**Kick-off: wearable chairless seat**

Assembly workers at our customers' plants stand for most of a shift, at stations with no room for stools. We want a seat that they wear. It must let them walk freely, and hold them up when they squat. The wearer's own feet may help to keep balance.

**Volume:** 20,000 a year.

**Targets**
- Carries a sitter of 150 kg.
- Lasts 100,000 sittings.
- Seat height, at the middle of the seat: lowest setting 520 mm or less, highest setting 650 mm.
- Mass 1.7 kg complete.
- No battery, charging or supply.
- No wider than 330 mm overall at the widest setting, not counting straps and their buckles, so that the wearer can pass between stations.
- Whatever the seat stands on hangs at least 50 mm clear of the floor while the wearer stands, with the back of the knee at about 520 mm.
- Must allow a high step, with 90 degrees between the thighs, and a leg spread 45 degrees to the side.
- Every size setting is changed by hand, without tools.

**What it must fit**
- Waists up to 1,150 mm.
- Thighs up to 650 mm round.
- The wearer's own work boots, up to 410 mm round instep and sole. The boots may not be altered.

**Environment:** indoors on flat, hard floors, 0 to 40 °C, with sweat and occasional damp.

**Service:** worn joints and floor contacts must be replaceable on site with hand tools.

Layout, materials, processes and suppliers are open. Please show the load path from sitter to floor, and say plainly which targets are missed.

The designer's answer:

**What the sitter does to the frame**

A 150 kg sitter weighs 1,472 N. Shared by two supports, that is 736 N each. In the low seat the middle of the pad lies 137 mm behind the knee hinge, so each knee must hold 736 × 0.137 = 101 N m. I design for 110 N m. A sitter 50 mm further back brings 736 × 0.187 = 138 N m, for which strut and bulkhead must still be worked out. Walking loads are small, but the joints must move freely.

**From sitter to floor**

1. **Two jointed legs, one behind each of the wearer's.** A single central leg would carry 1,472 N and 202 N m, and would swing between the thighs at each step. Each leg here has a seat pad on a thigh link, a knee, a shank tube and a rubber foot. The feet hang clear in standing and land behind the heels in a squat.

2. **A strut inside the shank stops the knee.** A stop nose close to the hinge, at 14.3 mm radius, would see 110 / 0.0143 = 7.7 kN. A strut on a 100 mm lever would see 1.1 kN, but would stand out behind the knee and catch on things. I hinge the strut on the thigh link so that its lever is 43 mm when seated: 110 / 0.043 = 2.56 kN. It sinks into the tube as the knee folds, and lies exactly on the tube's axis at 90 degrees. The strut's head bears in a socket of the thigh link, and its 5 mm pin only keeps it there.

3. **One button gives two sitting angles.** A slider crosses the tube on a 4.4 mm bulkhead with ribs under it. The strut's toe lands on its low seat, 5.6 mm high, at 90 degrees, or on its full 17 mm at 75 degrees. A spring drives the button out, and a ball plunger holds it fully in, so that it does not rest half under the toe.

4. **The knee pin is hardened steel.** The shank holds it down with 2.56 kN less the 0.70 kN of sitter's weight along the tube, or 1.86 kN. The clip's groove leaves an 8 mm core about 9 mm from the middle of the span. With the load spread evenly along the link, bending there is about 11 N m: 11,000 / 50 mm³ = 220 MPa. Class 8.8 steel yields at 640 MPa, but the groove's notch and the 138 N m have yet to be reckoned in. Soft C10C would leave too little against fatigue, so only the lighter pins are made of it.

**Fitting the height of the bench**

5. **An inner leg slides in the shank and latches in five windows, 30 mm apart.** The seated shank leans 17 degrees, so the latch carries 736 × cos 17° = 704 N. A friction clamp that grips on two sides would need about 704 / (2 × 0.2) = 1.8 kN from a hand knob. The load faces of latch and windows rise outward by 3 degrees, so weight draws the latch out.

6. **The travel ends at 120 mm.** There 61.5 mm of leg stays in the tube. The floor's cross force is 736 × sin 17° = 215 N, acting 158.5 mm below the mouth, which puts about 215 × 220 / 61.5 = 770 N on the mouth. A sixth window would leave 31.5 mm of overlap and 1,500 N, and still fall short of 650 mm.

7. **The sole is bevelled 17 degrees** to lie flat when the wearer sits. A square spigot keeps the bevel facing the right way. The load path is then: the pad's rubber face, pad, thigh link (held down by the knee pin), strut, button, bulkhead, tube, latch (at the shortest setting, the inner leg's collar instead), inner leg, foot, floor.

**Letting the wearer walk**

8. **A connector with two crossed hinges at each hip.** A rigid bar would block the stride; no bar would let the pads drift apart. Each thigh swings 55 degrees either way, so 110 between them. Each leg spreads 55 degrees out and 25 in. The bar telescopes to three widths, with leg centres at 132, 146 and 160 mm.

9. **A light link ties each inner leg to the boot.** It can draw out by up to 28 mm as the wearer squats. It places the foot and carries no sitter's weight. Straps hold it to the boot.

10. **Webbing carries the frame.** A 38 mm belt on 50 mm padded bands holds two hangers. A 25 mm strap circles each thigh. The webbing has a loop face, so a hook tape under each tail sticks wherever the strap ends.

**Making 20,000 sets**

- *Rigid plastic pieces:* injection moulded in PA6-GF30. An aluminium tube would need its cheeks, bulkhead and window rims added as separate pieces; the mould forms them together. Moulding asks for draft, even walls and cores that can draw, hence the lattices in strut and inner leg. Guide lands have little or no taper, because full draft would let the slides rock.
- *Foot:* rubber of 85 Shore A, pressed round a steel washer.
- *Pad's face:* 1.5 mm of thermoplastic rubber, 60 Shore A, in a grade that bonds to PA6, moulded onto the finished pad. It leaves holes for the pad's screws.
- *Pins:* cold headed, with rolled grooves. The knee pin is 23MnB4, quenched and tempered; the others are C10C.
- *Springs:* coiled stainless wire.
- *Straps and hook tape:* hot cut from rolls, which seals the ends.
- *Bought:* thread-forming screws, washers, E-clips, ball plungers and the 38 mm side-release buckle.
- There are no motors, cables or hoses.

**Assembly and service**

1. Put plunger, ball and spring in the angle button, slide the shank over it, and screw on its washer.
2. Lace the thigh strap through the loose pad, while its back is open.
3. Pin the strut to the thigh link, and screw on the pad.
4. Thread the boot straps. Fit slider and keeper to the heel link, and pin on the clip.
5. Screw the foot to the inner leg, load spring and latch, slide on the shank, and fit the stop screw.
6. Lower the thigh link and strut into the shank, then fit the knee pin and the heel link.
7. Join rod and sleeve over their catch, add the hip forks, and pin both legs on.
8. Sew the belt, then thread its buckle and hangers.
9. Try every setting, and proof load both legs.

No hinge pin is pressed in. Take off its E-clip and it draws out. The foot comes off with one screw.

**Check against the brief**

| Target | Verdict |
|---|---|
| 150 kg sitter | Missed at the pad's rear, else to be tested. The thigh link is estimated at 29 MPa with the load at the pad's middle, and 51 to 61 MPa with it 50 mm further back, against about 50 MPa for long loading and 100 at break |
| 100,000 sittings | To be tested, first at the knee pin's groove and the thigh link |
| Lowest seat 520 mm or less | Met: 466 mm |
| Highest seat 650 mm | Missed: 612 mm. A 40 mm longer shank would cure it, but leave the feet 27 mm clear, not 66. Will the buyer take 612 mm? |
| Mass 1.7 kg | Missed: two legs at 843 g, connector 94 g and straps 188 g make 1.97 kg; the changes below add more. What will the buyer take? |
| No supply | Met |
| Width 330 mm | Met: 279 mm over the pads at the widest setting |
| 50 mm off the floor | Met: about 66 mm under the feet at the longest leg setting, with the shank leaning back 15 degrees |
| 90 degrees between thighs, 45 to the side | Met: 110 and 55 |
| Free walking | Not shown: from standing the frame's knee folds 60 degrees, or 45 with the button in, and a step bends the wearer's by about 60. Knee and heel link must be drawn through a stride at every leg length |
| Settings by hand | Met: the latch takes up to 11 N, the width catch 7 N |
| Waist, thigh, boot | Met: about 1,300, 740 and 460 mm, against 1,150, 650 and 410 |
| 0 to 40 °C, sweat, damp | To be tested |
| Service with hand tools | Met: clips and screws |

**Weak spots I accept**

- The frame cannot stand alone; the wearer's feet are its front supports.

**Weak spots to mend**

- At the highest perch the frame's feet lie 85 mm behind the middle of the pads, so the wearer's feet carry weight, not just balance. That share must be calculated, and the frame's feet brought forward to cut it.

- The seat slopes down toward the knees by 17 degrees when low and 32 degrees as a perch, so the wearer's feet must resist sliding. To hold the sitter without them, the pads would need a friction of tan 17° = 0.31 when low and tan 32° = 0.62 as a perch. Bare plastic can't be trusted with that, so each pad has a rubber face, whose grip on damp cloth has to be tested.
- A heavy sitter who drops onto the rear edge can break the thigh link: a sudden load at least doubles the stress, to 102 to 122 MPa. The link must be deepened until a steady load there stays below 50 MPa and a drop well below 100, and must still clear the hip fork in a high step.
- A hard sideways shove can damage a hip hinge: the edges of its pin holes reach their limit from about 80 N at the seat. The drawn-out heel link takes about 120 N sideways. Both figures are estimates. More strength needs larger forks and links, and mass is already over. They must still grow, to a sideways force to be measured on a steel dummy of the frame under a leaning 150 kg sitter.

**To do next**

1. Put the stronger links and forks, and the frame's feet further forward, into the model that follows, which lacks them. Its release waits for this, their load tests, the grip test, the drawn stride and the sums left open above.
2. Ask the buyer about height and mass; trial sets that have passed the load tests need not wait for the answer.

design.py (build123d, millimetres) builds the pieces and their assembly, and ends with product, the parts list, where each made piece names the folder of its shop programs. Its other words: bodies: what moves as one, the first standing still; joins: how the copies of a body hold; joints: a tree, each at 0 in the pose drawn; after: joints that move first; holds_by: the pair that keeps a setting, or hand, or load; stops: copies that meet at the end of a range; loops: pins that close a linkage; followers: pushed along until they touch; springs: their two ends; order: each copy with the way it comes from, and how far; show: about six seconds of the product at work; stands: false if it is held, hung or bolted down; along: threaded on before the wire is fixed; flexes: a piece that bends as the hinge; slings: cloth or cord fast to two bodies; in_place: wound, tied or threaded where it sits; carries: the load of its use; yearly: how many are made in a year; spec: the ratings, loads, sizes and flows of such a product; drives: what moves each axis; tools: tool points with their payload. Part 1 of 3:

FILE: design.py
"""Wearable chairless seat: two unpowered legs that fold into a stool under their wearer.

x is the wearer's right, y forward, z up. Each knee is a slider crank: the red strut, hinged on the
thigh link, sinks into the shank tube until its toe lands on the angle button.
"""

import functools
import math

from build123d import *


# ---- Pose and main sizes
OVERALL_W, PAD_W = 265, 119
SIDES = (-1, 1)  # left, right
LEG_X = (OVERALL_W - PAD_W) / 2
KNEE_Z = 521
PAD_LEAN, SHANK_LEAN, LINK_LEAN, SHOE_LEAN, BELT_LEAN = 15, 15, 12, 18, 7
KNEE_STANDING = PAD_LEAN + SHANK_LEAN  # knee angles are counted from pad and shank in line
KNEE_STRAIGHT, KNEE_PERCH, KNEE_SEATED = 20, 75, 90
DRAFT = 0.6
WALL = 4
PLAY = 0.25  # running fits, on the diameter or width
PIN_PLAY = 0.1  # a pin in the walls that carry it
LEAD_IN = 0.4
FORK_LEAD = (0.7, 1.2)  # the lead-in at a fork's mouth, across and deep
GATE_SINK = 0.5  # the room for a gate's stub on a piece that slides

# ---- Blunt thread-forming screws for plastics (WN 1412): diameter, length, head diameter, head height, pitch
SMALL_SCREW = (2.5, 8, 4.4, 1.7, 1.12)
STOP_SCREW = (3, 8, 5.3, 2, 1.34)
FOOT_SCREW = (5, 12, 8.8, 3.4, 2.24)
PILOT, TIP_ROOM = 0.84, 0.6  # a pilot hole's mouth, as a share of its screw; the room under a screw's tip

# ---- Pins: diameter, length, head diameter, head height; all are slip fits, and a clip in a groove keeps each in
KNEE_PIN = (10, 52.1, 14, 2.5)
STRUT_PIN = (5, 38.6, 8, 1.5)
LONG_PIN = (5, 18.1, 8, 1.5)
SHORT_PIN = (5, 14.2, 8, 1.5)
HIP_PIN = (6, 25.6, 9, 1.5)
SPLAY_PIN = (6, 20.7, 9, 1.5)
PIN_CLIP, HIP_CLIP, KNEE_CLIP = (4, 9, 0.7, 3.34), (5, 11, 0.7, 4.11), (8, 16, 1, 6.52)  # E-clips DIN 6799: groove, outside, thickness, mouth
CLIP_PLAY, CLIP_RUN = 0.1, 0.35  # from a clip to the wall that stops it: one that stands with it, one that turns
CLIP_WALL = 3.3  # a pin that ends blind has its clip in a channel inside the fork, this far from its head
KNEE_SLOT_X, KNEE_SLOT_W = 8.4, 2.4  # the knee pin's clip lies in this slot of the thigh link's barrel

# ---- Seat pad, in the thigh's frame: origin at the knee, z along the pad, y out of the seat
SEAT_Y, PAD_TOP, PAD_BOTTOM = 86, 250, 89
PAD_T, PAD_RIM_T, PAD_RIM_W = 4.5, 7, 4
PAD_TOP_R, PAD_BOTTOM_R = 56, 58
PAD_DISH_R, PAD_CURL_R, PAD_CURL_Z = 240, 80, 125
PAD_BACK_R = 195  # the back curves more than the face, so that the wings thin toward the bead
PAD_FACE, PAD_FACE_R, PAD_FACE_Z, PAD_FACE_T = (104, 104), 40, 179, 1.5  # the rubber against sliding, between the slots of hanger and thigh strap
PAD_EYELET, PAD_EYELET_X, PAD_EYELET_Z = (3, 6), 26, 106
HANGER_BAR, HANGER_SLOT = 6, (31, 8)
STRAP_SLOT, STRAP_SLOT_X, STRAP_SLOT_Z = (5, 26), 9, 107.5
PAD_SCREWS, PAD_PEG_Z, PAD_PEG = [(0, 221), (-8, 134), (8, 134)], 178, (2.4, 2.2)
PAD_SCREW_D, PAD_SCREW_L, PAD_SCREW_HEAD, PAD_BOSS_D = 3.5, 12, 7, 7.6

# ---- Thigh link, in the same frame
THIGH_W, THIGH_SLANT, THIGH_FRONT, THIGH_BACK = 40, 34, 15, 24
THIGH_TOP, FLOOR_Y, CREST_R = 234, 78, 150
RIB_Y, RIB_T, RIB_START_Z, RIB_KNUCKLE_Z = 63, 4.5, 88, 193
WEB_DOT_D, WEB_DOT_X, WEB_DOT_Z = 3, 8, 168
NECK_RIB_T, NECK_RIB_Z, LACE_ROOM_Y = 3, 124, 66  # ribs behind the pad, which dip under the thigh strap
EYE_Y, EYE_Z = -9, 43
SOCKET_R, SOCKET_SLANT, BARREL_R = 14, 20, 9.6
SOCKET_LINE = [(5.5, 38), (6, 48)]  # inside the wall in front of the socket
GUSSETS, GUSSET_T, GUSSET_TOP = 3, 1.8, 69.5
CROSS_RIBS_Z, CROSS_RIB_T = (30, 61, 84), 2.6
NOSE_ROOT_R, NOSE_R, NOSE_FLAT, BRACES, BRACE_T, BRACE_PITCH = 10.9, 14.3, 1.2, 4, 3, 8.4
SWING_Y, SWING_Z, SWING_LUG_W, SWING_LUG_FOOT = 70, 228, 14, 11.8
SWING_LUG_CORE, LUG_FLARE = 6, (6, 5)  # the flare of its foot, across and high

# ---- Strut: origin at its eye, the toe toward -z
STRUT_D, STRUT_HEAD_W, STRUT_L = 27, 31, 116
STRUT_FULL, STRUT_NECK, STRUT_NECK_D = 78, 103, 16
PEG_L, PEG_D, PEG_SPAN, TOE_T, TOE_R = 110, 7, 30.2, 10, 0.8
EYE_PLAY = 0.9  # on the strut's pin, so that its head bears in the socket and the pin only keeps it there
LATTICE_TOP, LATTICE_ROWS, LATTICE_PITCH, LATTICE_W, LATTICE_RIB, LATTICE_WEB = 14, 6, 10.5, 22.6, 1.6, 3.4

# ---- Shank: origin at the knee, the tube toward -z
TUBE_D, TUBE_OFF, RIM_Z, TUBE_END = 36, EYE_Z, -47, -323
MOUTH_D = 37.5  # below the fin the tube widens to this, as its bore does
CHEEKS_W, CHEEK_T, CHEEK_FRONT_R, CHEEK_REAR_R = 53.5, 4.3, 15, 17.5
CHEEK_HOLES = [(21.5, -51.5), (21, -58), (15.5, -52)]
FIN_W, FIN_WALL, FIN_TOP, FIN_END = 26, 3, (5, -16), (-21.5, -194)
FIN_RIBS_Z = (-20, -52, -82, -112, -142, -172, -212)
UPPER_BORE_D, LOWER_BORE_D, BULKHEAD_T = 28, 27.2, 4.4
BULKHEAD_RIB_T, BULKHEAD_RIB_H, BULKHEAD_RIB_Y = 3.2, 6, 4
LAND_R, LAND_W, LAND_ANGLES = (13.4, 13.6), 2.4, (41, 139)  # the radius at the top and at the mouth
REAR_LAND_W, REAR_LAND_ANGLES = 3.6, (234, 306)  # close beside the windows, so that the drawn-out leg lies on them and doesn't wedge the mouth open
FLOOR_T, FLOOR_END = 3.6, -42  # the floor between the cheeks ends at this angle about the knee, as the straight knee's stop
THRUST_D, THRUST_H, THRUST_PLAY, CHEEK_BOSS_D = 16, 0.5, 0.25, 25
WINDOWS, WINDOW_PITCH, WINDOW_TOP_Z, WINDOW, WINDOW_RIM = 5, 30, -152, 12.2, 16.5
WINDOW_DISH, WINDOW_DISH_R = 15.2, 17.2  # the mouth that lets a fingertip in, and how near the axis it ends
LATCH_HOOK = 3  # the load faces of window and latch rise outward by this angle, so that weight draws the latch out
INDEX_DOT_D, INDEX_DOT_DROP = 2.4, 11.5
HEIGHT_OVERRUN = 0.6  # the leg's stop lies so far past the last window, so that the latch always drops in first
HEIGHT_TRAVEL = (WINDOWS - 1) * WINDOW_PITCH + HEIGHT_OVERRUN
KEY_SCREW_Z, KEY_SCREW_R = -303, 19.5

# ---- Angle button: origin on the tube's axis, on the bulkhead
BUTTON, BUTTON_OUT, BUTTON_RIM = 17, 37, 22
BUTTON_TRAVEL, BUTTON_RISER, TONGUE_W, TONGUE_END, TONGUE_SCREW_X = 10, -7.5, 14, 17, 4.4
BUTTON_SPRING, SPRING_WAY = (3.2, 0.35, 27), 3.6  # outside, wire, fitted length, and its channel in the tongue
PLUNGER, BALL_D, BALL_STROKE = (6, 7, 6.5, 1), 5, 1.6  # press-in ball plunger GN 614-6: body, length, collar, collar's height
DETENT_Y, DETENT_LIFT, DETENT_CREST, PLUNGER_PRESS = -17.5, 1.4, 0.5, 0.08
SMALL_SPRING = (3.2, 0.4, 11.3)  # outside, wire, fitted length

# ---- Inner leg: origin on the tube's axis, at the top of the collar
LEG_D, LEG_L, LEG_WEB, LEG_CORE_W, LEG_CELL, LEG_CELLS, LEG_RIB = 26.5, 181.5, 3.4, 14, 15, 8, 2
COLLAR_D, COLLAR_H = 34, 20
ANKLE_Y, ANKLE_Z, LUG_R, LUGS_W, LUG_T = 27, -9, 7.5, 19.4, 4.3
ANKLE_TAB = (20, -23)
BADGE_X, BADGE_W, SLOT_W, SLOT_PITCH, LEG_RING_D = 9.4, 10.4, 4, 6.4, 11
KEYWAY_W, POCKET_W, POCKET_X, POCKET_PITCH, POCKETS = 3.6, 3.4, 7.2, 32.8, 5
LEG_FLATS = 24.8  # over the flats along the mould's parting
LATCH_W, LATCH_OUT, LATCH_DOME = 11.8, 19.4, 2.4
LATCH_CORNER_R = 2.6  # the nose's corners clear the window's, so that its flat bears the load
LATCH_BACK, LATCH_FLANGE, LATCH_H, LATCH_TRAVEL = 2.8, 15.6, 12.4, 6.2  # its body is higher than its nose
LATCH_GATE_X, LATCH_GATE_ROOM = 5.9, (2.8, 3.6)  # the gate on its back, and the dimple that takes its stub
LATCH_SPRING = (6.8, 0.7, 21.5)  # outside, wire, fitted length
FOOT_SEAT_Z, FOOT_SEAT_D, FOOT_W, FOOT_L, FOOT_H, FOOT_Y = -21, 19, 23, 29, 15.5, -2
SOLE_BEVEL = 17  # the seated shank leans so far, which puts the foot behind the middle of the pad
SPIGOT_W, SPIGOT_L, FOOT_RECESS_D, FOOT_SQUEEZE = 10, 8, 9.6, 0.6  # the screw squeezes the rubber so far against the ring
FOOT_RING, FOOT_WASHER, BUTTON_WASHER = (13, 20, 2), (5.5, 18, 2), (3.2, 9, 0.8)  # bore, outside, thickness

# ---- Heel link: origin at the ankle pin, toward -z, its keeper on +x
LINK_W, LINK_T, LINK_L, LINK_WALL, LINK_ROOM = 22, 12, 132, 2.5, 6.6
LINK_EYE_R, LINK_EYE_T, LINK_SHOULDER, LINK_END = 8.6, 10.4, 13, 119
LINK_NECK_END, LINK_NECK_WALL = 36, 4.5  # above the slider's tail the walls are thicker
LINK_CORES, LINK_CORE_D = [(4.6, -4.8), (1.8, -8), (5.2, -10)], 2  # holes that core the eye's neck
LINK_SCREWS_Z, LINK_BOSS_D, HEEL_TRAVEL = (-50, -80), 6.5, 28
KEEPER_END, KEEPER_RECESS, KEEPER_SLOT_W, KEEPER_SLOTS = 107, 1.5, 7, [(-30, 26), (-95, 14)]  # a slot's middle and length
KEEPER_STOP, KEEPER_STOP_Z, KEEPER_STOP_H = (9.6, 4), -72, 5.6  # the lug that keeps the slider in
SLIDER_POCKET, SLIDER_POCKET_Z, SLIDER_POCKET_DEPTH = (7, 30), 30.5, 1.7
SLIDER_BARB, SLIDER_PLAY = 5, 0.4
CLIP_Y, CLIP_W, CLIP_H, CLIP_BAR_R = 22, 30, 37, 4
CLIP_LUG_R, CLIP_LUG_T, HEEL_CROTCH = 7, 4.5, 8.5

# ---- Cross connector: x along the bar, y toward the pads
FORK_H, FORK_END, FORK_CHEEK, FORK_NOSE_R, FORK_TIP_R = 22, 11.7, 4.5, 7.4, 9.5
FORK_FRONT, FORK_PLATE, FORK_REAR_PLATE, SPLAY_X = -6, 4.3, 5.3, 25  # the splay pin ends blind in the thicker rear plate
SPLAY_IN, SPLAY_OUT = 25, 55  # a hip spreads 45 degrees at most; when the feet cross, the shanks meet before the splay ends
SWING = 55  # each way from level: one thigh rises twice this against the other
HUB_R, HORN_REACH, HORN_T, HORN_ROOT_R, STOP_TONGUE = 8, 12, 3.6, 0.9, 4.2  # each hip hinge ends where a horn lies flat on a tongue of the fork
FORK_RELIEF = (7, 3)  # half the front face that is left, and the bevel's depth
EYE_T, EYE_SIDE_PLAY = 12, 0.4
ROD_D, SLEEVE_D, SLEEVE_L, SLEEVE_START = 16, 22, 53, 10
BAR_SLOT_W, EYE_SLOT_TOP, ROD_SLOT_TOP, KEY_TOP = 4.2, 6, 3.8, -5.6  # eyes and rod are cored from below, and the sleeve's key runs in that slot
SLEEVE_LAND_W, SLEEVE_LAND_ANGLES, STOP_GROOVE = 2.6, (35, 145, 215, 325), 2.5
RINGS, RING_D, RING_W, RING_GROOVE = 4, 26, 6.5, 1.4
WIDTH_STEP, WIDTH_HOLE_X, WIDTH_FLAT = 14, 36, 12.5
FINGER_DISH = (12.6, 2.2)  # round each hole, so that a fingertip reaches the catch
CATCH_D, CATCH_FLANGE_D, CATCH_BACK, CATCH_TRAVEL, CATCH_FROM_TIP = 5.4, 7, 2.2, 5, 8
CATCH_TOP, CATCH_CONE = 13, 2.5
WIDTH_STOP_X, WIDTH_STOP_R = 52, 13.9

# ---- Webbing
WEB_T, STRAP_W, HEEL_STRAP_W, BELT_W = 1.5, 25, 30, 38
HOOK_W, HOOK_L, HOOK_T = 25, 38, 1  # hook tape under each strap's tail
LAY = WEB_T + HOOK_T  # from a strap to the tail that sticks on it
BELT_PAD_W, BELT_PAD_T, BELT_GAP, BELT_DROP = 50, 3, 32, 5
BELT_Y, BELT_Z, BELT_HALF, BELT_DEPTH, BELT_CREASE, BELT_WRAP = 72, 929, 121, 162, 32, 6
HANGER_ALONG = 33
THIGH_STRAP_Z, THIGH_LOOP = 645, (-55, 87, 200)  # inner side, outer side, front
LACE_DEPTH = 16  # the thigh strap's dip behind the pad's bar
BUCKLE_BAR, BUCKLE_BAR_W, BUCKLE_PITCH, BUCKLE_RAIL = 3.6, 5.5, 5, (4, 4.6)
BELT_BUCKLE_X, BELT_BACK_LAP, BELT_SEWN_Y = 30, 57, 70  # the back's lap on each pad, and where the belt begins on it
SHOE_HALF, INSTEP_Y, INSTEP_TOP, INSTEP_RING_Z = 44, 134, 66, 25
INSTEP_TAIL_Z, SEWN_LAP, SEAM_GAP = -8, 38, 0.05


def sin(angle):
    return math.sin(math.radians(angle))


def cos(angle):
    return math.cos(math.radians(angle))


def tan(angle):
    return math.tan(math.radians(angle))


def polar(radius, angle, centre=(0, 0)):
    return (centre[0] + radius * cos(angle), centre[1] + radius * sin(angle))


def strut_eye(knee):
    """The strut's eye (y, z) in the shank's frame, at that knee angle."""
    return (EYE_Y * cos(knee) - EYE_Z * sin(knee), EYE_Y * sin(knee) + EYE_Z * cos(knee))


def strut_tilt(knee):
    return math.degrees(math.asin((strut_eye(knee)[0] + TUBE_OFF) / PEG_L))


def slanted(offset, y=None, z=None):
    """The point at that y or z on a line along the thigh link's arm, offset forward of the knee."""
    if z is None:
        return (y, (y * cos(THIGH_SLANT) - offset) / sin(THIGH_SLANT))
    return ((offset + z * sin(THIGH_SLANT)) / cos(THIGH_SLANT), z)


NOSE_ANGLE = FLOOR_END - KNEE_STRAIGHT
NOSE_ROOT, NOSE_TIP = polar(NOSE_ROOT_R, NOSE_ANGLE), polar(NOSE_R, NOSE_ANGLE)
BULKHEAD_Z = strut_eye(KNEE_PERCH)[1] - STRUT_L - BUTTON
TONGUE_H = strut_eye(KNEE_SEATED)[1] - STRUT_L - BULKHEAD_Z
BALL_Z = BALL_D / 2 - DETENT_LIFT
PLUNGER_Z = BALL_STROKE - DETENT_LIFT
SPRING_END = UPPER_BORE_D / 2 - BUTTON_SPRING[2]
LATCH_Z = WINDOW_TOP_Z - TUBE_END
LATCH_POCKET_H = LATCH_H + PLAY + 2 * LATCH_TRAVEL * tan(DRAFT)  # at its mouth; the play is whole with the latch pressed right in
SLIDER_STOP = LINK_L + KEEPER_STOP_Z + KEEPER_STOP[1] / 2 + HEEL_TRAVEL
BAR_Y = FORK_FRONT - FORK_PLATE - (EYE_T + EYE_SIDE_PLAY) / 2
FORK_REAR = BAR_Y - (EYE_T + EYE_SIDE_PLAY) / 2 - FORK_REAR_PLATE
FOOT_SEAT = Pos(0, 0, FOOT_SEAT_Z)
TO_RIGHT, TO_LEFT, TO_FRONT, TO_REAR, TO_BELOW = Rot(0, 90, 0), Rot(0, -90, 0), Rot(-90, 0, 0), Rot(90, 0, 0), Rot(180, 0, 0)  # where a head faces
FOOT_AT, FOOT_GRIP = FOOT_SEAT * Pos(0, 0, -SPIGOT_L), SPIGOT_L - FOOT_RING[2]
FOOT_TIP = FOOT_AT * TO_BELOW
BUCKLE_BAR_Y = -(BUCKLE_BAR + WEB_T) / 2 - 0.05
SHORT_CLIP_AT, HIP_CLIP_AT = LINK_T + CLIP_PLAY, 2 * FORK_END + CLIP_PLAY  # how far each clip lies from its pin's head
BLIND_CLIP_AT = CLIP_WALL + CLIP_PLAY
KNEE_CLIP_AT = (CHEEKS_W - KNEE_SLOT_W) / 2 - KNEE_SLOT_X + CLIP_RUN
SPLAY_CLIP_AT = FORK_FRONT - BAR_Y - BAR_SLOT_W / 2 + CLIP_RUN + 0.1
BAR_SPAN = 2 * (LEG_X - SPLAY_X)
ROD_CATCH_X = BAR_SPAN - WIDTH_HOLE_X
CATCH_FLOOR = CATCH_BACK - CATCH_TRAVEL - 0.5
UP, DOWN = (Align.CENTER, Align.CENTER, Align.MIN), (Align.CENTER, Align.CENTER, Align.MAX)


# ---- Sketches and tool bodies that several pieces use
def outline(*corners):
    """A flat polygon; a corner given as (x, y, r) is rounded to that radius."""
    points, turns = [Vector(corner[:2]) for corner in corners], []
    for k, (point, corner) in enumerate(zip(points, corners)):
        back, on = ((points[i % len(points)] - point).normalized() for i in (k - 1, k + 1))
        radius, half = sum(corner[2:]), back.get_angle(on) / 2
        crown = [point + (back + on).normalized() * (radius / sin(half) - radius)] if radius else []
        turns.append([point + back * (radius / tan(half)), *crown, point + on * (radius / tan(half))])
    edges = [Edge.make_line(a[-1], b[0]) for a, b in zip(turns, turns[1:] + turns[:1]) if a[-1] != b[0]]
    face = Face(Wire(edges + [Edge.make_three_point_arc(*turn) for turn in turns if len(turn) == 3]))
    return Sketch([face if face.normal_at().Z > 0 else -face])


def mirrored(corners):
    """The same corners on the other side of x = 0, in the opposite order."""
    return [(-x, *rest) for x, *rest in reversed(corners)]


def across(profile, x0, x1):
    """A (y, z) profile extruded from x0 to x1."""
    with BuildPart() as prism:
        extrude(Plane.YZ.offset(x0) * profile, x1 - x0, dir=(1, 0, 0))
    return prism.part


def wedge(x, width, root, tip):
    """An upright slab about x that is width wide at y = root and narrows by the draft toward y = tip."""
    a, b = width / 2, width / 2 - abs(tip - root) * tan(DRAFT)
    with BuildPart() as slab:
        extrude(outline((x - a, root), (x + a, root), (x + b, tip), (x - b, tip)), 400, both=True)
    return slab.part


def common(first, *others):
    with BuildPart() as shared:
        add(first)
        for other in others:
            add(other, mode=Mode.INTERSECT)
    return shared.part


def drafted(profile, plane, depth, draft=DRAFT):
    """A profile on that plane, extruded along the plane's normal (against it, if depth is negative) with draft."""
    base = Plane((0, 0, 0), z_dir=(0, 0, depth))
    prisms = [Solid.extrude(face, (0, 0, depth)) for face in profile.faces()]
    return plane * Part([prism.draft([wall for wall in prism.faces() if abs(wall.normal_at().Z) < 0.5], base, draft) for prism in prisms])


def rounded(width, height, radius, at=(0, 0)):
    with BuildSketch() as sketch:
        with Locations(at):
            RectangleRounded(width, height, radius)
    return sketch.sketch


def turned(*corners):
    """An (r, z) outline revolved about z."""
    with BuildPart() as body:
        revolve(Plane.XZ * outline(*corners), Axis.Z)
    return body.part


def core_pin(d, depth, draft=DRAFT):
    """A hole's steel: d across at z = 0, narrowing toward z = -depth."""
    return turned((0, 0), (d / 2, 0), (d / 2 - depth * tan(draft), -depth), (0, -depth))


def pilot_hole(screw, through=0):
    """The hole for a screw that first passes through so much of other pieces."""
    return core_pin(PILOT * screw[0], screw[1] - through + TIP_ROOM)


def pin_hole(pin):
    """The hole for a pin whose head bears at z = 0, with its lead-in."""
    r, depth = (pin[0] + PIN_PLAY) / 2, pin[1] + 0.4
    return turned((0, 0), (r + LEAD_IN, 0), (r, -LEAD_IN), (r, -depth), (0, -depth))


def clip_channel(deep):
    """The section of a clip's way into a fork, in its pin's (z, x): from the wall's remainder to so deep under the head."""
    return rounded(deep - CLIP_WALL, PIN_CLIP[1] + 0.8, 0.3, (-(deep + CLIP_WALL) / 2, 0))


def mouth(gap, at):
    """The lead-in of a fork whose gap lies about x = 0 and opens toward +y at that y."""
    wide, deep = FORK_LEAD
    side = [(gap / 2 - wide, at - 2 * deep), (gap / 2 + 2 * wide, at + deep)]
    return outline(*side, *mirrored(side))


def horn(angle, side):
    """Corners of a stop horn on a hub, from its root outward. A tongue that lies along -x lands flat on it after turning so far toward that side."""
    spots = ((HUB_R - 2, 0), (HORN_REACH, 0), (HORN_REACH - 1, HORN_T))
    return [(-along * cos(angle) + (STOP_TONGUE / 2 + out) * sin(angle), side * (along * sin(angle) + (STOP_TONGUE / 2 + out) * cos(angle))) for along, out in spots]


def horned_hub(upper, lower, above, below):
    """A hub with a horn at each of those angles, rounded at their roots. Its outline runs on through the corners above and below."""
    with BuildSketch() as hub:
        add(outline(*horn(upper, 1)[:2], *above, *below, *reversed(horn(lower, -1))))
        Circle(HUB_R)
        fillet([hub.vertices().sort_by_distance(horn(angle, side)[0])[0] for angle, side in ((upper, 1), (lower, -1))], HORN_ROOT_R)
    return hub.sketch


def pivot_bore(pin, width, draft=DRAFT, play=PLAY):
    """A running bore for that pin along x, through that width, with a lead-in at each end."""
    waist, x = (pin[0] + play) / 2, width / 2
    r = waist + (x - LEAD_IN) * tan(draft)
    return TO_RIGHT * turned((0, x), (r + LEAD_IN, x), (r, x - LEAD_IN), (waist, 0), (r, LEAD_IN - x), (r + LEAD_IN, -x), (0, -x))


def lattice(width, height, crosses, rib):
    """The pockets of one row of crossed ribs, about the origin."""
    pitch = width / crosses
    slope = math.degrees(math.atan2(height, pitch))
    with BuildSketch() as row:
        Rectangle(width, height - rib)
        with GridLocations(pitch, 0, crosses, 1):
            for angle in (slope, -slope):
                Rectangle(2 * (width + height), rib, rotation=angle, mode=Mode.SUBTRACT)
    return row.sketch


def from_rear(y):
    """The plane at y whose sketch is (x, z) and whose normal points to the rear."""
    return Plane.XZ.offset(-y)


# ---- Seat pad and thigh link
@functools.cache
def seat_layer(front, back, front_r=PAD_DISH_R, back_r=PAD_DISH_R):
    """All that lies between two depths behind the seat face, each dished to its radius and curled back at its lower end."""
    with BuildPart() as layer:
        with BuildSketch(Plane.XY.offset(PAD_CURL_Z)) as band:
            for depth, radius, mode in ((back, back_r, Mode.ADD), (front, front_r, Mode.SUBTRACT)):
                with Locations((0, SEAT_Y + radius)):
                    Circle(radius + depth, mode=mode)
            with Locations((0, SEAT_Y)):
                Rectangle(PAD_W + 60, PAD_DISH_R * 2, mode=Mode.INTERSECT)
        extrude(band.sketch, PAD_TOP - PAD_CURL_Z + 40)
        revolve(band.sketch, Axis((0, SEAT_Y - PAD_CURL_R, PAD_CURL_Z), (-1, 0, 0)), 60)
    return layer.part


def pad_prism(inset):
    x, top, bottom = PAD_W / 2 - inset, PAD_TOP - inset, PAD_BOTTOM + inset
    upper, lower = PAD_TOP_R - inset, PAD_BOTTOM_R - inset
    with BuildPart() as prism:
        extrude(from_rear(SEAT_Y) * outline((-x, bottom, lower), (x, bottom, lower), (x, top, upper), (-x, top, upper)), 40, both=True)
    return prism.part


@functools.cache
def make_seat_pad():
    with BuildPart() as pad:
        add(common(seat_layer(0, PAD_RIM_T), pad_prism(0)))
        rim = [face for face in pad.faces() if abs(face.normal_at().Y) < 0.01]
        fillet([edge for edge in pad.edges() if sum(edge in face.edges() for face in rim) == 1], 2)
        # The back is hollow inside its bead, which opens for the thigh link
        hollow = seat_layer(PAD_T, PAD_RIM_T + 2, front_r=PAD_BACK_R)
        add(common(hollow, pad_prism(PAD_RIM_W)), mode=Mode.SUBTRACT)
        add(common(hollow, drafted(rounded(THIGH_W + 1, 30, 1, (0, PAD_BOTTOM + 5)), from_rear(SEAT_Y - 20), -30)), mode=Mode.SUBTRACT)
        # Slots for the hanger and the thigh strap, and an eyelet on each side of the link
        slots = [rounded(*HANGER_SLOT, 2, (0, PAD_TOP - HANGER_BAR - HANGER_SLOT[1] / 2))]
        slots += [rounded(*STRAP_SLOT, 1, (x, STRAP_SLOT_Z)) for x in (-STRAP_SLOT_X, STRAP_SLOT_X)]
        slots += [rounded(*PAD_EYELET, 1.2, (x, PAD_EYELET_Z)) for x in (-PAD_EYELET_X, PAD_EYELET_X)]
        for slot in slots:
            add(drafted(slot, from_rear(SEAT_Y + 3), 18), mode=Mode.SUBTRACT)
        with Locations(pad_peg_place() * Pos(0, 0, 0.5)):
            add(core_pin(PAD_PEG[0], PAD_PEG[1] + 0.5, 2))
        r, head = PAD_SCREW_D / 2 + 0.2, PAD_SCREW_HEAD / 2 + 0.1
        countersink = turned((0, 2), (head, 2), (head, 0.1), (r, r - head + 0.1), (r, -6), (0, -6))
        with Locations(*pad_screw_places()):
            add(countersink, mode=Mode.SUBTRACT)
    return pad.part


@functools.cache
def make_seat_face():
    """Rubber, moulded onto the pad above its curl. Its holes let the pad's screws through."""
    with BuildPart() as face:
        add(common(seat_layer(-PAD_FACE_T, 0), drafted(rounded(*PAD_FACE, PAD_FACE_R, (0, PAD_FACE_Z)), from_rear(SEAT_Y - 1), -12)))
        with Locations(*[at * Pos(0, 0, 3) for at in pad_screw_places()]):
            add(core_pin(PAD_SCREW_HEAD + 1, 4), mode=Mode.SUBTRACT)
    return face.part


def pad_screw_places():
    return [Pos(x, SEAT_Y - 0.2, z) * TO_FRONT for x, z in PAD_SCREWS]


def pad_peg_place():
    return Pos(0, SEAT_Y - PAD_T, PAD_PEG_Z) * TO_FRONT


def thigh_web():
    """The section (y, z) of the wall between the link's sides: floor, web, lip, socket, knee barrel and stop nose."""
    lip = EYE_Z + SOCKET_R
    face, reach = 0.8 - THIGH_BACK, tan(45 + SOCKET_SLANT / 2)
    low = polar(BARREL_R - 0.3, 180 - SOCKET_SLANT)
    inner = polar(BARREL_R - 3.5, 180 - SOCKET_SLANT)
    with BuildSketch() as web:
        add(outline((EYE_Y - 1, lip), (EYE_Y - 1, lip + 3.3), slanted(face, z=lip + 3.6), (*slanted(face, y=FLOOR_Y), 30), (FLOOR_Y, THIGH_TOP + 5),
                    (SEAT_Y, THIGH_TOP + 5), slanted(face + 3.6, y=SEAT_Y), slanted(face + 3.6, z=lip + 0.3), (EYE_Y, lip)))
        add(outline(low, (EYE_Y + SOCKET_R * reach, lip, SOCKET_R), (EYE_Y - 1, lip), (EYE_Y - 1, lip + 3), (EYE_Y + (SOCKET_R + 3) * reach + 1.5, lip + 3, SOCKET_R + 3), inner))
        Circle(BARREL_R)
        add(outline((0, 0), (-5, BARREL_R + 0.2), (1, BARREL_R + 0.1)))
        add(outline((0, 0), (-0.6, 0.05 - BARREL_R), NOSE_ROOT, NOSE_TIP, (NOSE_TIP[0] + NOSE_FLAT, NOSE_TIP[1]),
                    polar(THIGH_FRONT - 0.2, NOSE_ANGLE + 13), polar(BARREL_R - 0.5, NOSE_ANGLE + 23)))
    return web.sketch


def thigh_parting():
    """The region (y, z) in front of a line that runs inside the web."""
    lip, mid = EYE_Z + SOCKET_R + 1.6, 2.6 - THIGH_BACK
    crown = NOSE_TIP[0] + NOSE_FLAT / 2
    return outline((crown, -60), (crown, NOSE_TIP[1]), NOSE_ROOT, (0, 0), (-4, 10), *SOCKET_LINE, (0, lip - 2), (0, lip), slanted(mid, z=lip),
                   slanted(mid, y=FLOOR_Y + 1.5), (FLOOR_Y + 1.5, THIGH_TOP + 60), (160, THIGH_TOP + 60), (160, -60))


@functools.cache
def make_thigh_link():
    ear_y, lip = EYE_Y - SOCKET_R - 0.5, EYE_Z + SOCKET_R
    gusset_top, ear_top = slanted(-THIGH_BACK, z=GUSSET_TOP), (ear_y, lip - 4.2)
    heel = 200  # the way that the side's lower rear edge faces
    chin = polar(THIGH_FRONT / cos((360 - THIGH_SLANT - heel) / 2), (360 - THIGH_SLANT + heel) / 2)
    crest = [(*slanted(-THIGH_BACK, y=RIB_Y), CREST_R), (RIB_Y, RIB_KNUCKLE_Z, 30), (FLOOR_Y + 0.5, THIGH_TOP), (SEAT_Y + 5, THIGH_TOP + 0.2)]
    side = outline((*chin, THIGH_FRONT), (ear_y, (THIGH_FRONT - ear_y * cos(heel)) / sin(heel), 30), (*ear_top, SOCKET_R), (*gusset_top, 20),
                   *crest, slanted(THIGH_FRONT, y=SEAT_Y + 5))
    with BuildSketch() as front:
        add(thigh_parting())
        add(thigh_web(), mode=Mode.SUBTRACT)
    with BuildSketch() as rear:
        add(outline((-60, -60), (100, -60), (100, THIGH_TOP + 30), (-60, THIGH_TOP + 30)))
        add(thigh_parting(), mode=Mode.SUBTRACT)
        add(thigh_web(), mode=Mode.SUBTRACT)
        split(bisect_by=Plane.XZ.offset(-lip - 2), keep=Keep.BOTH)
    socket, channel = (rear.sketch.faces().sort_by(Axis.Y)[k] for k in (0, -1))
    inside, floor = THIGH_W - 2 * WALL, FLOOR_Y + 1
    with BuildPart() as link:
        add(across(side, -THIGH_W / 2, THIGH_W / 2))
        fillet([edge for face in link.faces().filter_by(Axis.X) for edge in face.edges()], 1.4)
        add(common(across(front.sketch, -20, 20), wedge(0, THIGH_W - 2 * RIB_T + 0.6, SEAT_Y + 10, -30)), mode=Mode.SUBTRACT)
        add(common(across(socket, -20, 20), wedge(0, inside + 0.4, -30, 20)), mode=Mode.SUBTRACT)
        add(common(across(channel, -20, 20), wedge(0, THIGH_W - 2 * RIB_T + 2, -30, SEAT_Y)), mode=Mode.SUBTRACT)
        # The sides are notched to the barrel as far as the nose, which meets the shank's floor when the knee straightens
        with BuildSketch(mode=Mode.PRIVATE) as notch:
            add(outline((0, 0), NOSE_TIP, (THIGH_BACK, NOSE_TIP[1]), (THIGH_BACK, -THIGH_BACK), (-THIGH_BACK, -THIGH_BACK), (-THIGH_BACK, 1)))
            add(thigh_web(), mode=Mode.SUBTRACT)
        add(across(notch.sketch, -THIGH_W, THIGH_W), mode=Mode.SUBTRACT)
        # Middle rib behind the pad, between two dots
        sunk = 1.6 - THIGH_BACK
        rib = outline((*slanted(sunk, y=RIB_Y), CREST_R), (RIB_Y, SWING_Z - HUB_R - 1), (floor, SWING_Z - HUB_R - 1), slanted(sunk, y=floor),
                      slanted(sunk + 0.8, z=RIB_START_Z), slanted(sunk, z=RIB_START_Z))
        add(common(across(rib, -5, 5), wedge(0, RIB_T + 0.4, SEAT_Y, 30)))
        with Locations(*[Pos(side * WEB_DOT_X, FLOOR_Y - 0.2, WEB_DOT_Z) * TO_REAR for side in SIDES]):
            add(core_pin(WEB_DOT_D, 0.6, 20), mode=Mode.SUBTRACT)
        # Lug for the hip fork, with the horns that end the swing; it is cored from the pad's side
        root, crown = SEAT_Y - SWING_Y, horn(SWING + PAD_LEAN, 1)[1][1]
        lug = horned_hub(SWING + PAD_LEAN, SWING - PAD_LEAN, [(root, crown + 0.3)], [(root, -SWING_LUG_FOOT), (0, 0.2 - SWING_LUG_FOOT)])
        add(common(across(Pos(SWING_Y, SWING_Z) * lug, -SWING_LUG_W, SWING_LUG_W), wedge(0, SWING_LUG_W + 0.35, SEAT_Y, 40)))
        # Its foot flares into the web, clear of the fork's cheeks, against the seated frame's sway
        foot, (wide, high) = SWING_Z - SWING_LUG_FOOT, LUG_FLARE
        flare = [(SWING_LUG_W / 2 + wide, floor), (SWING_LUG_W / 2 + wide, FLOOR_Y), (SWING_LUG_W / 2 + 1, FLOOR_Y - 1.6, 5), (SWING_LUG_W / 2 - 0.2, FLOOR_Y - high)]
        cheek = outline((floor, foot - 1), (FLOOR_Y - high, foot + 0.1), (floor, SWING_Z - 2))
        add(common(Solid.extrude(outline(*flare, *mirrored(flare)).face(), (0, 0, THIGH_TOP)), across(cheek, -THIGH_W, THIGH_W)))
        with Locations(*[Pos(side * (SWING_LUG_W / 2 - 2), SEAT_Y, foot + 3.2) * TO_FRONT for side in SIDES]):
            add(drafted(rounded(2, 3.6, 0.9), Plane.XY, LUG_FLARE[1] - 15), mode=Mode.SUBTRACT)
        add(drafted(rounded(SWING_LUG_CORE, 12, 1.2, (0, SWING_Z + 3)), from_rear(SEAT_Y), root - HIP_PIN[0] + 1), mode=Mode.SUBTRACT)
        add(drafted(rounded(SWING_LUG_CORE - 0.2, 3, 1.1, (0, SWING_Z + HUB_R - 0.7)), from_rear(SEAT_Y), root - 2), mode=Mode.SUBTRACT)
        # Gussets over the lip
        gusset = across(outline((EYE_Y + 4.5, lip + 3), slanted(2 - THIGH_BACK, z=lip + 3), slanted(2 - THIGH_BACK, z=GUSSET_TOP + 1.2)), -20, 20)
        for k in range(GUSSETS):
            add(common(gusset, wedge((k - (GUSSETS - 1) / 2) * (inside + 2) / (GUSSETS + 1), GUSSET_T + 0.4, 25, -10)))
        # Ribs in the hollow front
        back, face = 2.6 - THIGH_BACK, THIGH_FRONT - 2
        top = CROSS_RIBS_Z[-1]
        spine = outline((0, 5), (-5, 8), (-3, 12), *SOCKET_LINE, (0, lip - 0.4), (0, lip + 1.6), slanted(back, z=lip + 1.6), slanted(back, z=top),
                        slanted(face, z=top), slanted(face, z=12), (8, 3))
        add(common(across(spine, -5, 5), wedge(0, CROSS_RIB_T + 0.8, -10, SEAT_Y)))
        for z in CROSS_RIBS_Z:
            root, tip = (3 if z < EYE_Z else slanted(back, z=z)[0]), slanted(face, z=z)[0] - 1.5
            half, thin = CROSS_RIB_T / 2 + 0.2, (tip - root) * tan(DRAFT)
            add(across(outline((root - 0.8, z - half), (tip, z - half + thin), (tip, z + half - thin), (root + 0.8, z + half)), -inside / 2 - 2, inside / 2 + 2))
        # Ribs that take the pull behind the pad, where the web crosses the link, with bosses for the pad's lower screws
        tip = [(SEAT_Y, NECK_RIB_Z + 3), (SEAT_Y, slanted(back, y=floor + 1)[1]), slanted(back, y=floor + 1)]
        middle = outline(slanted(back, z=top), (slanted(face, z=top)[0] - 3, top), (LACE_ROOM_Y, PAD_BOTTOM + 1), (LACE_ROOM_Y, NECK_RIB_Z - 6, 5), *tip)
        add(common(across(middle, -5, 5), wedge(0, NECK_RIB_T + 0.6, 30, SEAT_Y + 1)))
        for x, z in PAD_SCREWS[1:]:
            add(common(across(outline(slanted(back, z=NECK_RIB_Z - 14), *tip), -20, 20), wedge(x, NECK_RIB_T + 0.6, 30, SEAT_Y + 1)))
            root = slanted(back, z=z - PAD_BOSS_D)[0]
            add(common(Pos(x, root, z) * TO_REAR * core_pin(PAD_BOSS_D + 0.4, SEAT_Y - root), across(thigh_parting(), -20, 20)))
        # The pad lies flush in the link's front
        add(common(seat_layer(-30, PAD_T, back_r=PAD_BACK_R), across(outline((0, PAD_BOTTOM - 0.3), (140, PAD_BOTTOM - 0.8), (140, PAD_TOP), (0, PAD_TOP)), -30, 30)), mode=Mode.SUBTRACT)
        for (x, z), place in zip(PAD_SCREWS, pad_screw_places()):
            add(place * core_pin(PILOT * PAD_SCREW_D + 0.1, max(PAD_SCREW_L + 5.5, SEAT_Y - slanted(back, z=z)[0])), mode=Mode.SUBTRACT)
        with Locations(pad_peg_place() * Pos(0, 0, 0.5)):
            add(core_pin(PAD_PEG[0] + 0.2, PAD_PEG[1] + 0.7), mode=Mode.SUBTRACT)
        # Braces in front of the nose, and the slot across the barrel for the knee pin's clip
        brace = outline(*[polar(r, NOSE_ANGLE + turn) for r, turn in ((BARREL_R - 2, 10), (NOSE_R, 12), (BARREL_R - 0.5, 58))])
        for k in range(BRACES):
            add(common(across(brace, -20, 20), wedge((k - (BRACES - 1) / 2) * BRACE_PITCH, BRACE_T + 0.2, 0, THIGH_FRONT)))
        waist, top = KNEE_SLOT_W / 2, KNEE_CLIP[1] / 2 + 0.6
        flank = [(waist + THIGH_BACK * tan(DRAFT), -THIGH_BACK), (waist, 0), (waist + THIGH_BACK * tan(DRAFT), THIGH_BACK)]
        extrude(Pos(KNEE_SLOT_X, 0, top) * outline(*flank, *mirrored(flank)), -top - THIGH_FRONT, mode=Mode.SUBTRACT)
        # Channel for the strut pin's clip
        add(drafted(Pos(THIGH_W / 2 + 0.15, EYE_Z) * clip_channel(WALL + 2), from_rear(ear_y), ear_y - EYE_Y - PIN_CLIP[1] / 2 - 0.4), mode=Mode.SUBTRACT)
        # Thrust bosses and pin holes
        with Locations(*[facing * Pos(0, 0, THIGH_W / 2) for facing in (TO_RIGHT, TO_LEFT)]):
            Cone(THRUST_D / 2, THRUST_D / 2 - THRUST_H, THRUST_H, align=UP)
        for hole in thigh_holes():
            add(hole, mode=Mode.SUBTRACT)
    return link.part


def thigh_holes():
    return [pivot_bore(KNEE_PIN, THIGH_W + 2 * THRUST_H, 0),
            Pos(THIGH_W / 2, EYE_Y, EYE_Z) * TO_RIGHT * pin_hole(STRUT_PIN),
            Pos(0, SWING_Y, SWING_Z) * pivot_bore(HIP_PIN, SWING_LUG_W + 0.1)]


# ---- Strut
@functools.cache
def make_strut():
    r, half, neck, web = STRUT_D / 2, STRUT_HEAD_W / 2, STRUT_NECK_D / 2, LATTICE_WEB / 2
    head, end = r + 0.2, -LATTICE_TOP - LATTICE_ROWS * LATTICE_PITCH - LATTICE_RIB / 2
    row = lattice(LATTICE_W, LATTICE_PITCH, 2, LATTICE_RIB)
    with BuildSketch() as pockets:
        with Locations((0, -LATTICE_TOP + LATTICE_RIB / 2)):
            Rectangle(LATTICE_W, 8, align=(Align.CENTER, Align.MIN))
        Circle(head + 0.3, mode=Mode.SUBTRACT)
        with Locations(*[(0, -LATTICE_TOP - (k + 0.5) * LATTICE_PITCH) for k in range(LATTICE_ROWS)]):
            add(row)
        for y in (1, -1):
            add(outline((y * 1.2, end), (y * (r - 2.8), end), (y * (neck - 3), -STRUT_NECK - 2.4), (y * 1.2, -STRUT_NECK - 2.4)))
    with BuildSketch() as spokes:
        Circle(r - 3)
        Circle(STRUT_PIN[0] / 2 + 3, mode=Mode.SUBTRACT)
        for angle in (30, 90, 150):
            Rectangle(STRUT_D, 2.4, rotation=angle, mode=Mode.SUBTRACT)
    toe = rounded(TOE_T, STRUT_L - STRUT_NECK + 2, TOE_R, (0, -(STRUT_L + STRUT_NECK - 2) / 2))
    with BuildPart() as strut:
        add(turned((0, -4), (r - 0.8, -4), (r, -8), (r, -STRUT_FULL), (neck, -STRUT_NECK), (neck - 1, -STRUT_NECK - 4), (3, -PEG_L), (0, -PEG_L)))
        add(TO_RIGHT * turned((0, -half), (head - half * tan(DRAFT), -half, 1.5), (head, 0), (head - half * tan(DRAFT), half, 1.5), (0, half)))
        for side in (1, -1):
            # Toe, and the pegs that run in the tube's grooves
            add(drafted(toe, Plane.YZ, side * BUTTON / 2))
            with Locations(Pos(0, 0, -PEG_L) * Rot(0, -90 * side, 0)):
                add(core_pin(PEG_D + 0.3, PEG_SPAN / 2))
        for side in (1, -1):
            # Head, lattice and pegs are cored from both sides down to a middle web
            with Locations(Pos(side * PEG_SPAN / 2, 0, -PEG_L) * Rot(0, 90 * side, 0)):
                add(core_pin(3.6, PEG_SPAN / 2 - web), mode=Mode.SUBTRACT)
            add(drafted(spokes.sketch, Plane.YZ.offset(side * half), -side * (half - web)), mode=Mode.SUBTRACT)
            add(drafted(pockets.sketch, Plane.YZ.offset(side * head), -side * (head - web)), mode=Mode.SUBTRACT)
        add(pivot_bore(STRUT_PIN, STRUT_HEAD_W, play=EYE_PLAY), mode=Mode.SUBTRACT)
    return strut.part


# ---- Shank
def cheek_outline(inset):
    """The hull of the rounds about the knee and about the tube's rim."""
    rear, near, far = (-TUBE_OFF, RIM_Z), CHEEK_FRONT_R - inset, CHEEK_REAR_R - inset
    along = math.degrees(math.atan2(-RIM_Z, TUBE_OFF))
    out = math.degrees(math.acos((far - near) / math.hypot(*rear)))
    with BuildSketch() as hull:
        with BuildLine():
            knee = ThreePointArc(*(polar(near, along + k * out) for k in (-1, 0, 1)))
            rim = ThreePointArc(polar(far, along + out, rear), polar(far, along + 180, rear), polar(far, along - out, rear))
            Line(knee @ 1, rim @ 0)
            Line(rim @ 1, knee @ 0)
        make_face()
    return hull.sketch


def above_rim():
    """The region (y, z) over the tube's rim and the floor's end."""
    inner, outer = (polar(CHEEK_FRONT_R + reach, FLOOR_END) for reach in (-2 * FLOOR_T, 2))
    return outline((-TUBE_OFF - 30, RIM_Z), (-TUBE_OFF + 10, RIM_Z), inner, outer, (30, outer[1]), (30, 60), (-TUBE_OFF - 30, 60))

@functools.cache
def shank_upper_core():
    """The room between the cheeks, the strut's bore, and the grooves for its pegs."""
    half, depth, top = CHEEKS_W / 2 - CHEEK_T, RIM_Z - BULKHEAD_Z, 60
    with BuildSketch() as room:
        add(cheek_outline(FLOOR_T))
        add(above_rim())
    with BuildPart() as core:
        add(across(room.sketch, -half - 2, half + 2))
        taper = outline(*[(side * (half + z * tan(DRAFT)), z) for side, z in ((1, -70), (1, top), (-1, top), (-1, -70))])
        extrude(Plane.XZ * taper, 100, both=True, mode=Mode.INTERSECT)
        for forward, r in ((0, TUBE_D / 2), (3, TUBE_D / 2 - 1.5)):
            with Locations((0, forward - TUBE_OFF, RIM_Z)):
                Cone(r + 0.2, r - 0.1, 20, align=DOWN, mode=Mode.SUBTRACT)
        # Bosses inside the cheeks, which lengthen the pin's seats and take the side thrust
        land, face = CHEEK_BOSS_D / 2, THIGH_W / 2 + THRUST_H + THRUST_PLAY
        thrust = across(outline((-land - 0.5, -35), (land + 0.5, -35), (land, land, land - 0.1), (-land, land, land - 0.1)), -half - 3, half + 3)
        for side in SIDES:
            add(common(thrust, drafted(rounded(8, 40, 1, (side * (face + 3.7), 0)), Plane.XY.offset(-36), 50)), mode=Mode.SUBTRACT)
        with Locations((0, -TUBE_OFF, RIM_Z + 1)):
            add(core_pin(UPPER_BORE_D + 2 * (depth + 1) * tan(DRAFT), depth + 1))
        run = RIM_Z + 1 - BULKHEAD_Z - TONGUE_H
        grow = 2 * run * tan(DRAFT)
        add(drafted(rounded(PEG_SPAN + 0.5 + grow, PEG_D + 0.5 + grow, 1.1, (0, -TUBE_OFF)), Plane.XY.offset(RIM_Z + 1), -run))
        add(drafted(rounded(PEG_SPAN + 0.6 + grow, PEG_D + 7, 3.5, (0, -TUBE_OFF)), Plane.XY.offset(RIM_Z + 1), -6, 25))
        # The bore's mouth flares where the strut leans
        with Locations(Pos(0, -TUBE_OFF, RIM_Z - 25) * Rot(-strut_tilt(KNEE_STANDING), 0, 0)):
            Cone(STRUT_D / 2 - 1, STRUT_D / 2 + 0.9, 28, align=UP)
        # The detent ball's track: it runs free up to a crest, and drops behind this when the button is right in
        seat, deep = DETENT_Y + BUTTON_TRAVEL, DETENT_LIFT + 0.2
        flank = BALL_D / 2 / cos(45) - BALL_Z - 0.1
        with Locations((0, -TUBE_OFF, BULKHEAD_Z)):
            with Locations((0, seat, 0.1)):
                add(core_pin(2 * (flank + 0.1), deep, 45))
            end = seat - flank - DETENT_CREST + 0.1
            add(common(drafted(rounded(BALL_D + 0.2, 20, 0.2 + deep, (0, end - 10)), Plane.XY.offset(0.1), -deep, 45), Pos(0, 0, 1) * core_pin(UPPER_BORE_D - 0.1, 4)))
    return core.part


@functools.cache
def shank_lower_core():
    """The inner leg's bore: drafted, with five narrow lands that guide the leg, and the ribs under the bulkhead."""
    top, end, r = BULKHEAD_Z - BULKHEAD_T, TUBE_END - 1, LOWER_BORE_D / 2
    grow = (top - end) * tan(DRAFT - 0.05)
    with BuildSketch() as ribs:
        Rectangle(BULKHEAD_RIB_T, TUBE_D)
        with GridLocations(0, 2 * BULKHEAD_RIB_Y, 1, 2):
            Rectangle(TUBE_D, BULKHEAD_RIB_T)
    with BuildPart() as core:
        add(turned((0, top), (r, top, 1.2), (r + grow, end), (0, end)))
        add(drafted(ribs.sketch, Plane.XY.offset(top), -BULKHEAD_RIB_H), mode=Mode.SUBTRACT)
        lands = [(LAND_R[0], top + 1), (LAND_R[1], TUBE_END + 2), (LAND_R[1] + 1, TUBE_END), (TUBE_D / 2, TUBE_END), (TUBE_D / 2, top + 1)]
        for angle, width in [(angle, LAND_W) for angle in LAND_ANGLES] + [(angle, REAR_LAND_W) for angle in REAR_LAND_ANGLES] + [(90, KEYWAY_W + LAND_W)]:
            flank = [(width / 2, end), (width / 2 + grow, top + 2)]
            add(Rot(0, 0, angle - 90) * common(across(outline(*lands), -10, 10), Rot(0, 0, 90) * across(outline(*flank, *mirrored(flank)), 0, TUBE_D)), mode=Mode.SUBTRACT)
    return Pos(0, -TUBE_OFF, 0) * core.part


def window_cut():
    """A height window about the tube's axis: its walls open outward by the latch's hook, and its mouth is dished for a fingertip."""
    inner = LOWER_BORE_D / 2 - 3
    rows = [(inner, WINDOW - 4 * tan(LATCH_HOOK), 1.8), (WINDOW_DISH_R, WINDOW + 2 * (WINDOW_DISH_R - inner - 2) * tan(LATCH_HOOK), 2.1), (TUBE_D / 2 + 1.4, WINDOW_DISH, 3.8)]
    with BuildPart() as cut:
        loft([from_rear(-y) * rounded(size, size, corner) for y, size, corner in rows], ruled=True)
    return cut.part


def knee_pin_hole():
    return Pos(CHEEKS_W / 2, 0, 0) * TO_RIGHT * pin_hole(KNEE_PIN)


@functools.cache
def make_shank():
    r, axis = TUBE_D / 2, (0, -TUBE_OFF, 0)
    rows = [WINDOW_TOP_Z - k * WINDOW_PITCH for k in range(WINDOWS)]
    button_z = BULKHEAD_Z + BUTTON / 2
    with BuildPart() as shank:
        # Fin, open to the front between cross ribs
        fin = outline((-TUBE_OFF, RIM_Z), (-5, FIN_TOP[1] + 4), FIN_TOP, (*FIN_END, 14), (-TUBE_OFF + 10, FIN_END[1] - 11), (-TUBE_OFF, FIN_END[1] - 12))
        add(common(across(fin, -20, 20), wedge(0, FIN_W + 0.6, -TUBE_OFF - 1, 10)))
        for upper, lower in zip(FIN_RIBS_Z, FIN_RIBS_Z[1:]):
            pocket = rounded(FIN_W - 2 * FIN_WALL + 0.4, upper - lower - 2, 1.5, (0, (upper + lower) / 2))
            add(drafted(pocket, from_rear(10), TUBE_OFF + 12), mode=Mode.SUBTRACT)
        # Cheeks and tube
        with BuildPart(mode=Mode.PRIVATE) as cheeks:
            add(across(cheek_outline(0), -CHEEKS_W / 2, CHEEKS_W / 2))
            fillet([edge for face in cheeks.faces().filter_by(Axis.X) for edge in face.edges()], 1.8)
        add(cheeks.part)
        with Locations(axis):
            add(turned((0, RIM_Z), (r, RIM_Z), (r, FIN_RIBS_Z[-1]), (MOUTH_D / 2, TUBE_END, 0.8), (0, TUBE_END)))
        # Rims round the windows and the button, boss for the key screw
        crown = Pos(axis) * turned((0, RIM_Z), (r + 1.1, RIM_Z), (r + 1.1, TUBE_END), (0, TUBE_END))
        for z in rows:
            add(common(drafted(rounded(WINDOW_RIM, WINDOW_RIM, 4.6, (0, z)), from_rear(-TUBE_OFF - 10), 10), crown))
        add(drafted(rounded(BUTTON_RIM, BUTTON_RIM, 4.5, (0, button_z)), from_rear(-TUBE_OFF - 10), 10))
        with Locations(Pos(0, -TUBE_OFF + KEY_SCREW_R - 4, KEY_SCREW_Z) * TO_REAR):
            add(core_pin(8, 4, 10))
        add(shank_upper_core(), mode=Mode.SUBTRACT)
        add(shank_lower_core(), mode=Mode.SUBTRACT)
        # Windows, each with its index dot, and the button's way
        for z in rows:
            add(Pos(0, -TUBE_OFF, z) * window_cut(), mode=Mode.SUBTRACT)
            with Locations(Pos(0, -TUBE_OFF - r - 0.5, z - INDEX_DOT_DROP) * TO_REAR):
                add(core_pin(INDEX_DOT_D, 1, 20), mode=Mode.SUBTRACT)
        add(drafted(rounded(BUTTON + 0.7, BUTTON + 0.55, 0.4, (0, button_z + 0.125)), from_rear(-TUBE_OFF - r - 3), -12), mode=Mode.SUBTRACT)
        add(drafted(rounded(BUTTON + 2, BUTTON + 2, 1.2, (0, button_z + 0.125)), from_rear(-TUBE_OFF - r - 2.1), -1, 45), mode=Mode.SUBTRACT)
        track = [(1.1, BULKHEAD_Z - DETENT_LIFT - 0.2), (DETENT_LIFT + 2.3, BULKHEAD_Z + 1)]
        add(drafted(outline(*track, *mirrored(track)), from_rear(-TUBE_OFF - r - 3), -8), mode=Mode.SUBTRACT)
        # The tongue's way through the front wall, round the post that seats the button's spring, and the seat of its washer
        with BuildSketch() as way_out:
            add(rounded(TONGUE_W + 0.7, TONGUE_H + 0.6, 0.3, (0, BULKHEAD_Z + TONGUE_H / 2 + 0.2)))
            add(rounded(SPRING_WAY - 0.6, 2 * (SPRING_WAY - 0.4), 1.3, (0, BULKHEAD_Z)), mode=Mode.SUBTRACT)
        add(drafted(way_out.sketch, from_rear(-TUBE_OFF + r + 1), 8), mode=Mode.SUBTRACT)
        add(drafted(rounded(TONGUE_W + 5, 11, 2, (0, BULKHEAD_Z + TONGUE_H / 2)), from_rear(-TUBE_OFF + r + 1), r + 1 - TONGUE_END), mode=Mode.SUBTRACT)
        with Locations(Pos(0, -TUBE_OFF + KEY_SCREW_R, KEY_SCREW_Z) * TO_FRONT):
            add(pilot_hole(STOP_SCREW), mode=Mode.SUBTRACT)
        for x, z in CHEEK_HOLES:
            with Locations(*[Pos(sign * x, -TUBE_OFF - r, z) * TO_REAR for sign in (1, -1)]):
                add(core_pin(2.8, r + 1.8 - math.sqrt(CHEEK_REAR_R**2 - (z - RIM_Z) ** 2)), mode=Mode.SUBTRACT)
        add(knee_pin_hole(), mode=Mode.SUBTRACT)
    return shank.part


@functools.cache
def make_angle_button():
    """Its tongue is the strut's low seat; pushed in, its full height is the high seat. Hidden shape.

    A spring drives it out from any place short of the detent, so that it never rests half under the toe. A pull on the knob frees it.
    """
    half, bore = BUTTON / 2, UPPER_BORE_D / 2
    shoulder = math.sqrt(bore**2 - half**2) - BUTTON_TRAVEL
    thin = BUTTON * tan(DRAFT)
    with BuildPart() as button:
        extrude(from_rear(TONGUE_END) * outline((-half, 0), (half, 0), (half - thin, BUTTON, 1), (thin - half, BUTTON, 1)), TONGUE_END + BUTTON_OUT)
        steps = outline((-BUTTON_OUT, 0), (-BUTTON_OUT + 0.3, BUTTON + 0.2, 1.8), (BUTTON_RISER - 0.2, BUTTON + 0.2), (BUTTON_RISER, TONGUE_H),
                        (TONGUE_END, TONGUE_H), (TONGUE_END, 0))
        add(across(steps, -half, half), mode=Mode.INTERSECT)
        # The shoulders beside the tongue meet the bore when the button is pushed in
        for near, far in ((side * (TONGUE_W / 2 - 0.1), side * BUTTON) for side in SIDES):
            notch = outline((near, shoulder), (far, shoulder), (far, TONGUE_END + 1), (near, TONGUE_END + 1))
            add(drafted(notch, Plane.XY.offset(BUTTON), -BUTTON), mode=Mode.SUBTRACT)
        # Cored from below
        add(drafted(rounded(BUTTON - 6, BUTTON - 5.4, 1.2, (0, half + 0.3 - BUTTON_OUT)), Plane.XY, BUTTON - 3), mode=Mode.SUBTRACT)
        for side in SIDES:
            add(drafted(rounded(2.4, 3.6, 0.8, (side * 4.8, SPRING_END + 0.6)), Plane.XY, BUTTON - 4), mode=Mode.SUBTRACT)
        add(Pos(0, SPRING_END + 2, 0) * TO_BELOW * core_pin(2.2, BUTTON - 4), mode=Mode.SUBTRACT)
        # The spring's channel, and the seat of the plunger, which its collar and the bulkhead under it shut in
        arch = [(SPRING_WAY / 2 + 0.05, -1), (SPRING_WAY / 2, SPRING_WAY, SPRING_WAY / 2 - 0.3)]
        extrude(from_rear(SPRING_END) * outline(*arch, *mirrored(arch)), SPRING_END - TONGUE_END - 1, mode=Mode.SUBTRACT)
        d, length, collar, height = PLUNGER
        r, step = (d - PLUNGER_PRESS) / 2, PLUNGER_Z + height
        seat = turned((0, 0), (collar / 2 + 0.15, 0), (collar / 2 + 0.1, step), (r, step), (r, length + 1), (r - 0.2, BUTTON - 3), (0, BUTTON - 3))
        add(Pos(0, DETENT_Y, 0) * seat, mode=Mode.SUBTRACT)
        add(tongue_screw_place() * pilot_hole(SMALL_SCREW, BUTTON_WASHER[2]), mode=Mode.SUBTRACT)
    return button.part


def tongue_screw_place():
    return Pos(TONGUE_SCREW_X, TONGUE_END, TONGUE_H / 2) * TO_FRONT


# ---- Inner leg, latch and foot
def ankle_pin_hole():
    return Pos(LUGS_W / 2, ANKLE_Y, ANKLE_Z) * TO_RIGHT * pin_hole(LONG_PIN)


def foot_spigot():
    return drafted(rounded(SPIGOT_W, SPIGOT_W, 1.6), Plane.XY.offset(FOOT_SEAT_Z), -SPIGOT_L)


def foot_seat_holes():
    """The foot screw's hole, and the holes that core its seat."""
    cores = [FOOT_SEAT * Pos(*polar(7.6, angle), 0) * TO_BELOW * core_pin(2.2, 2.6) for angle in (0, 90, 180, 270)]
    return [FOOT_TIP * pilot_hole(FOOT_SCREW, FOOT_WASHER[2]), *cores]
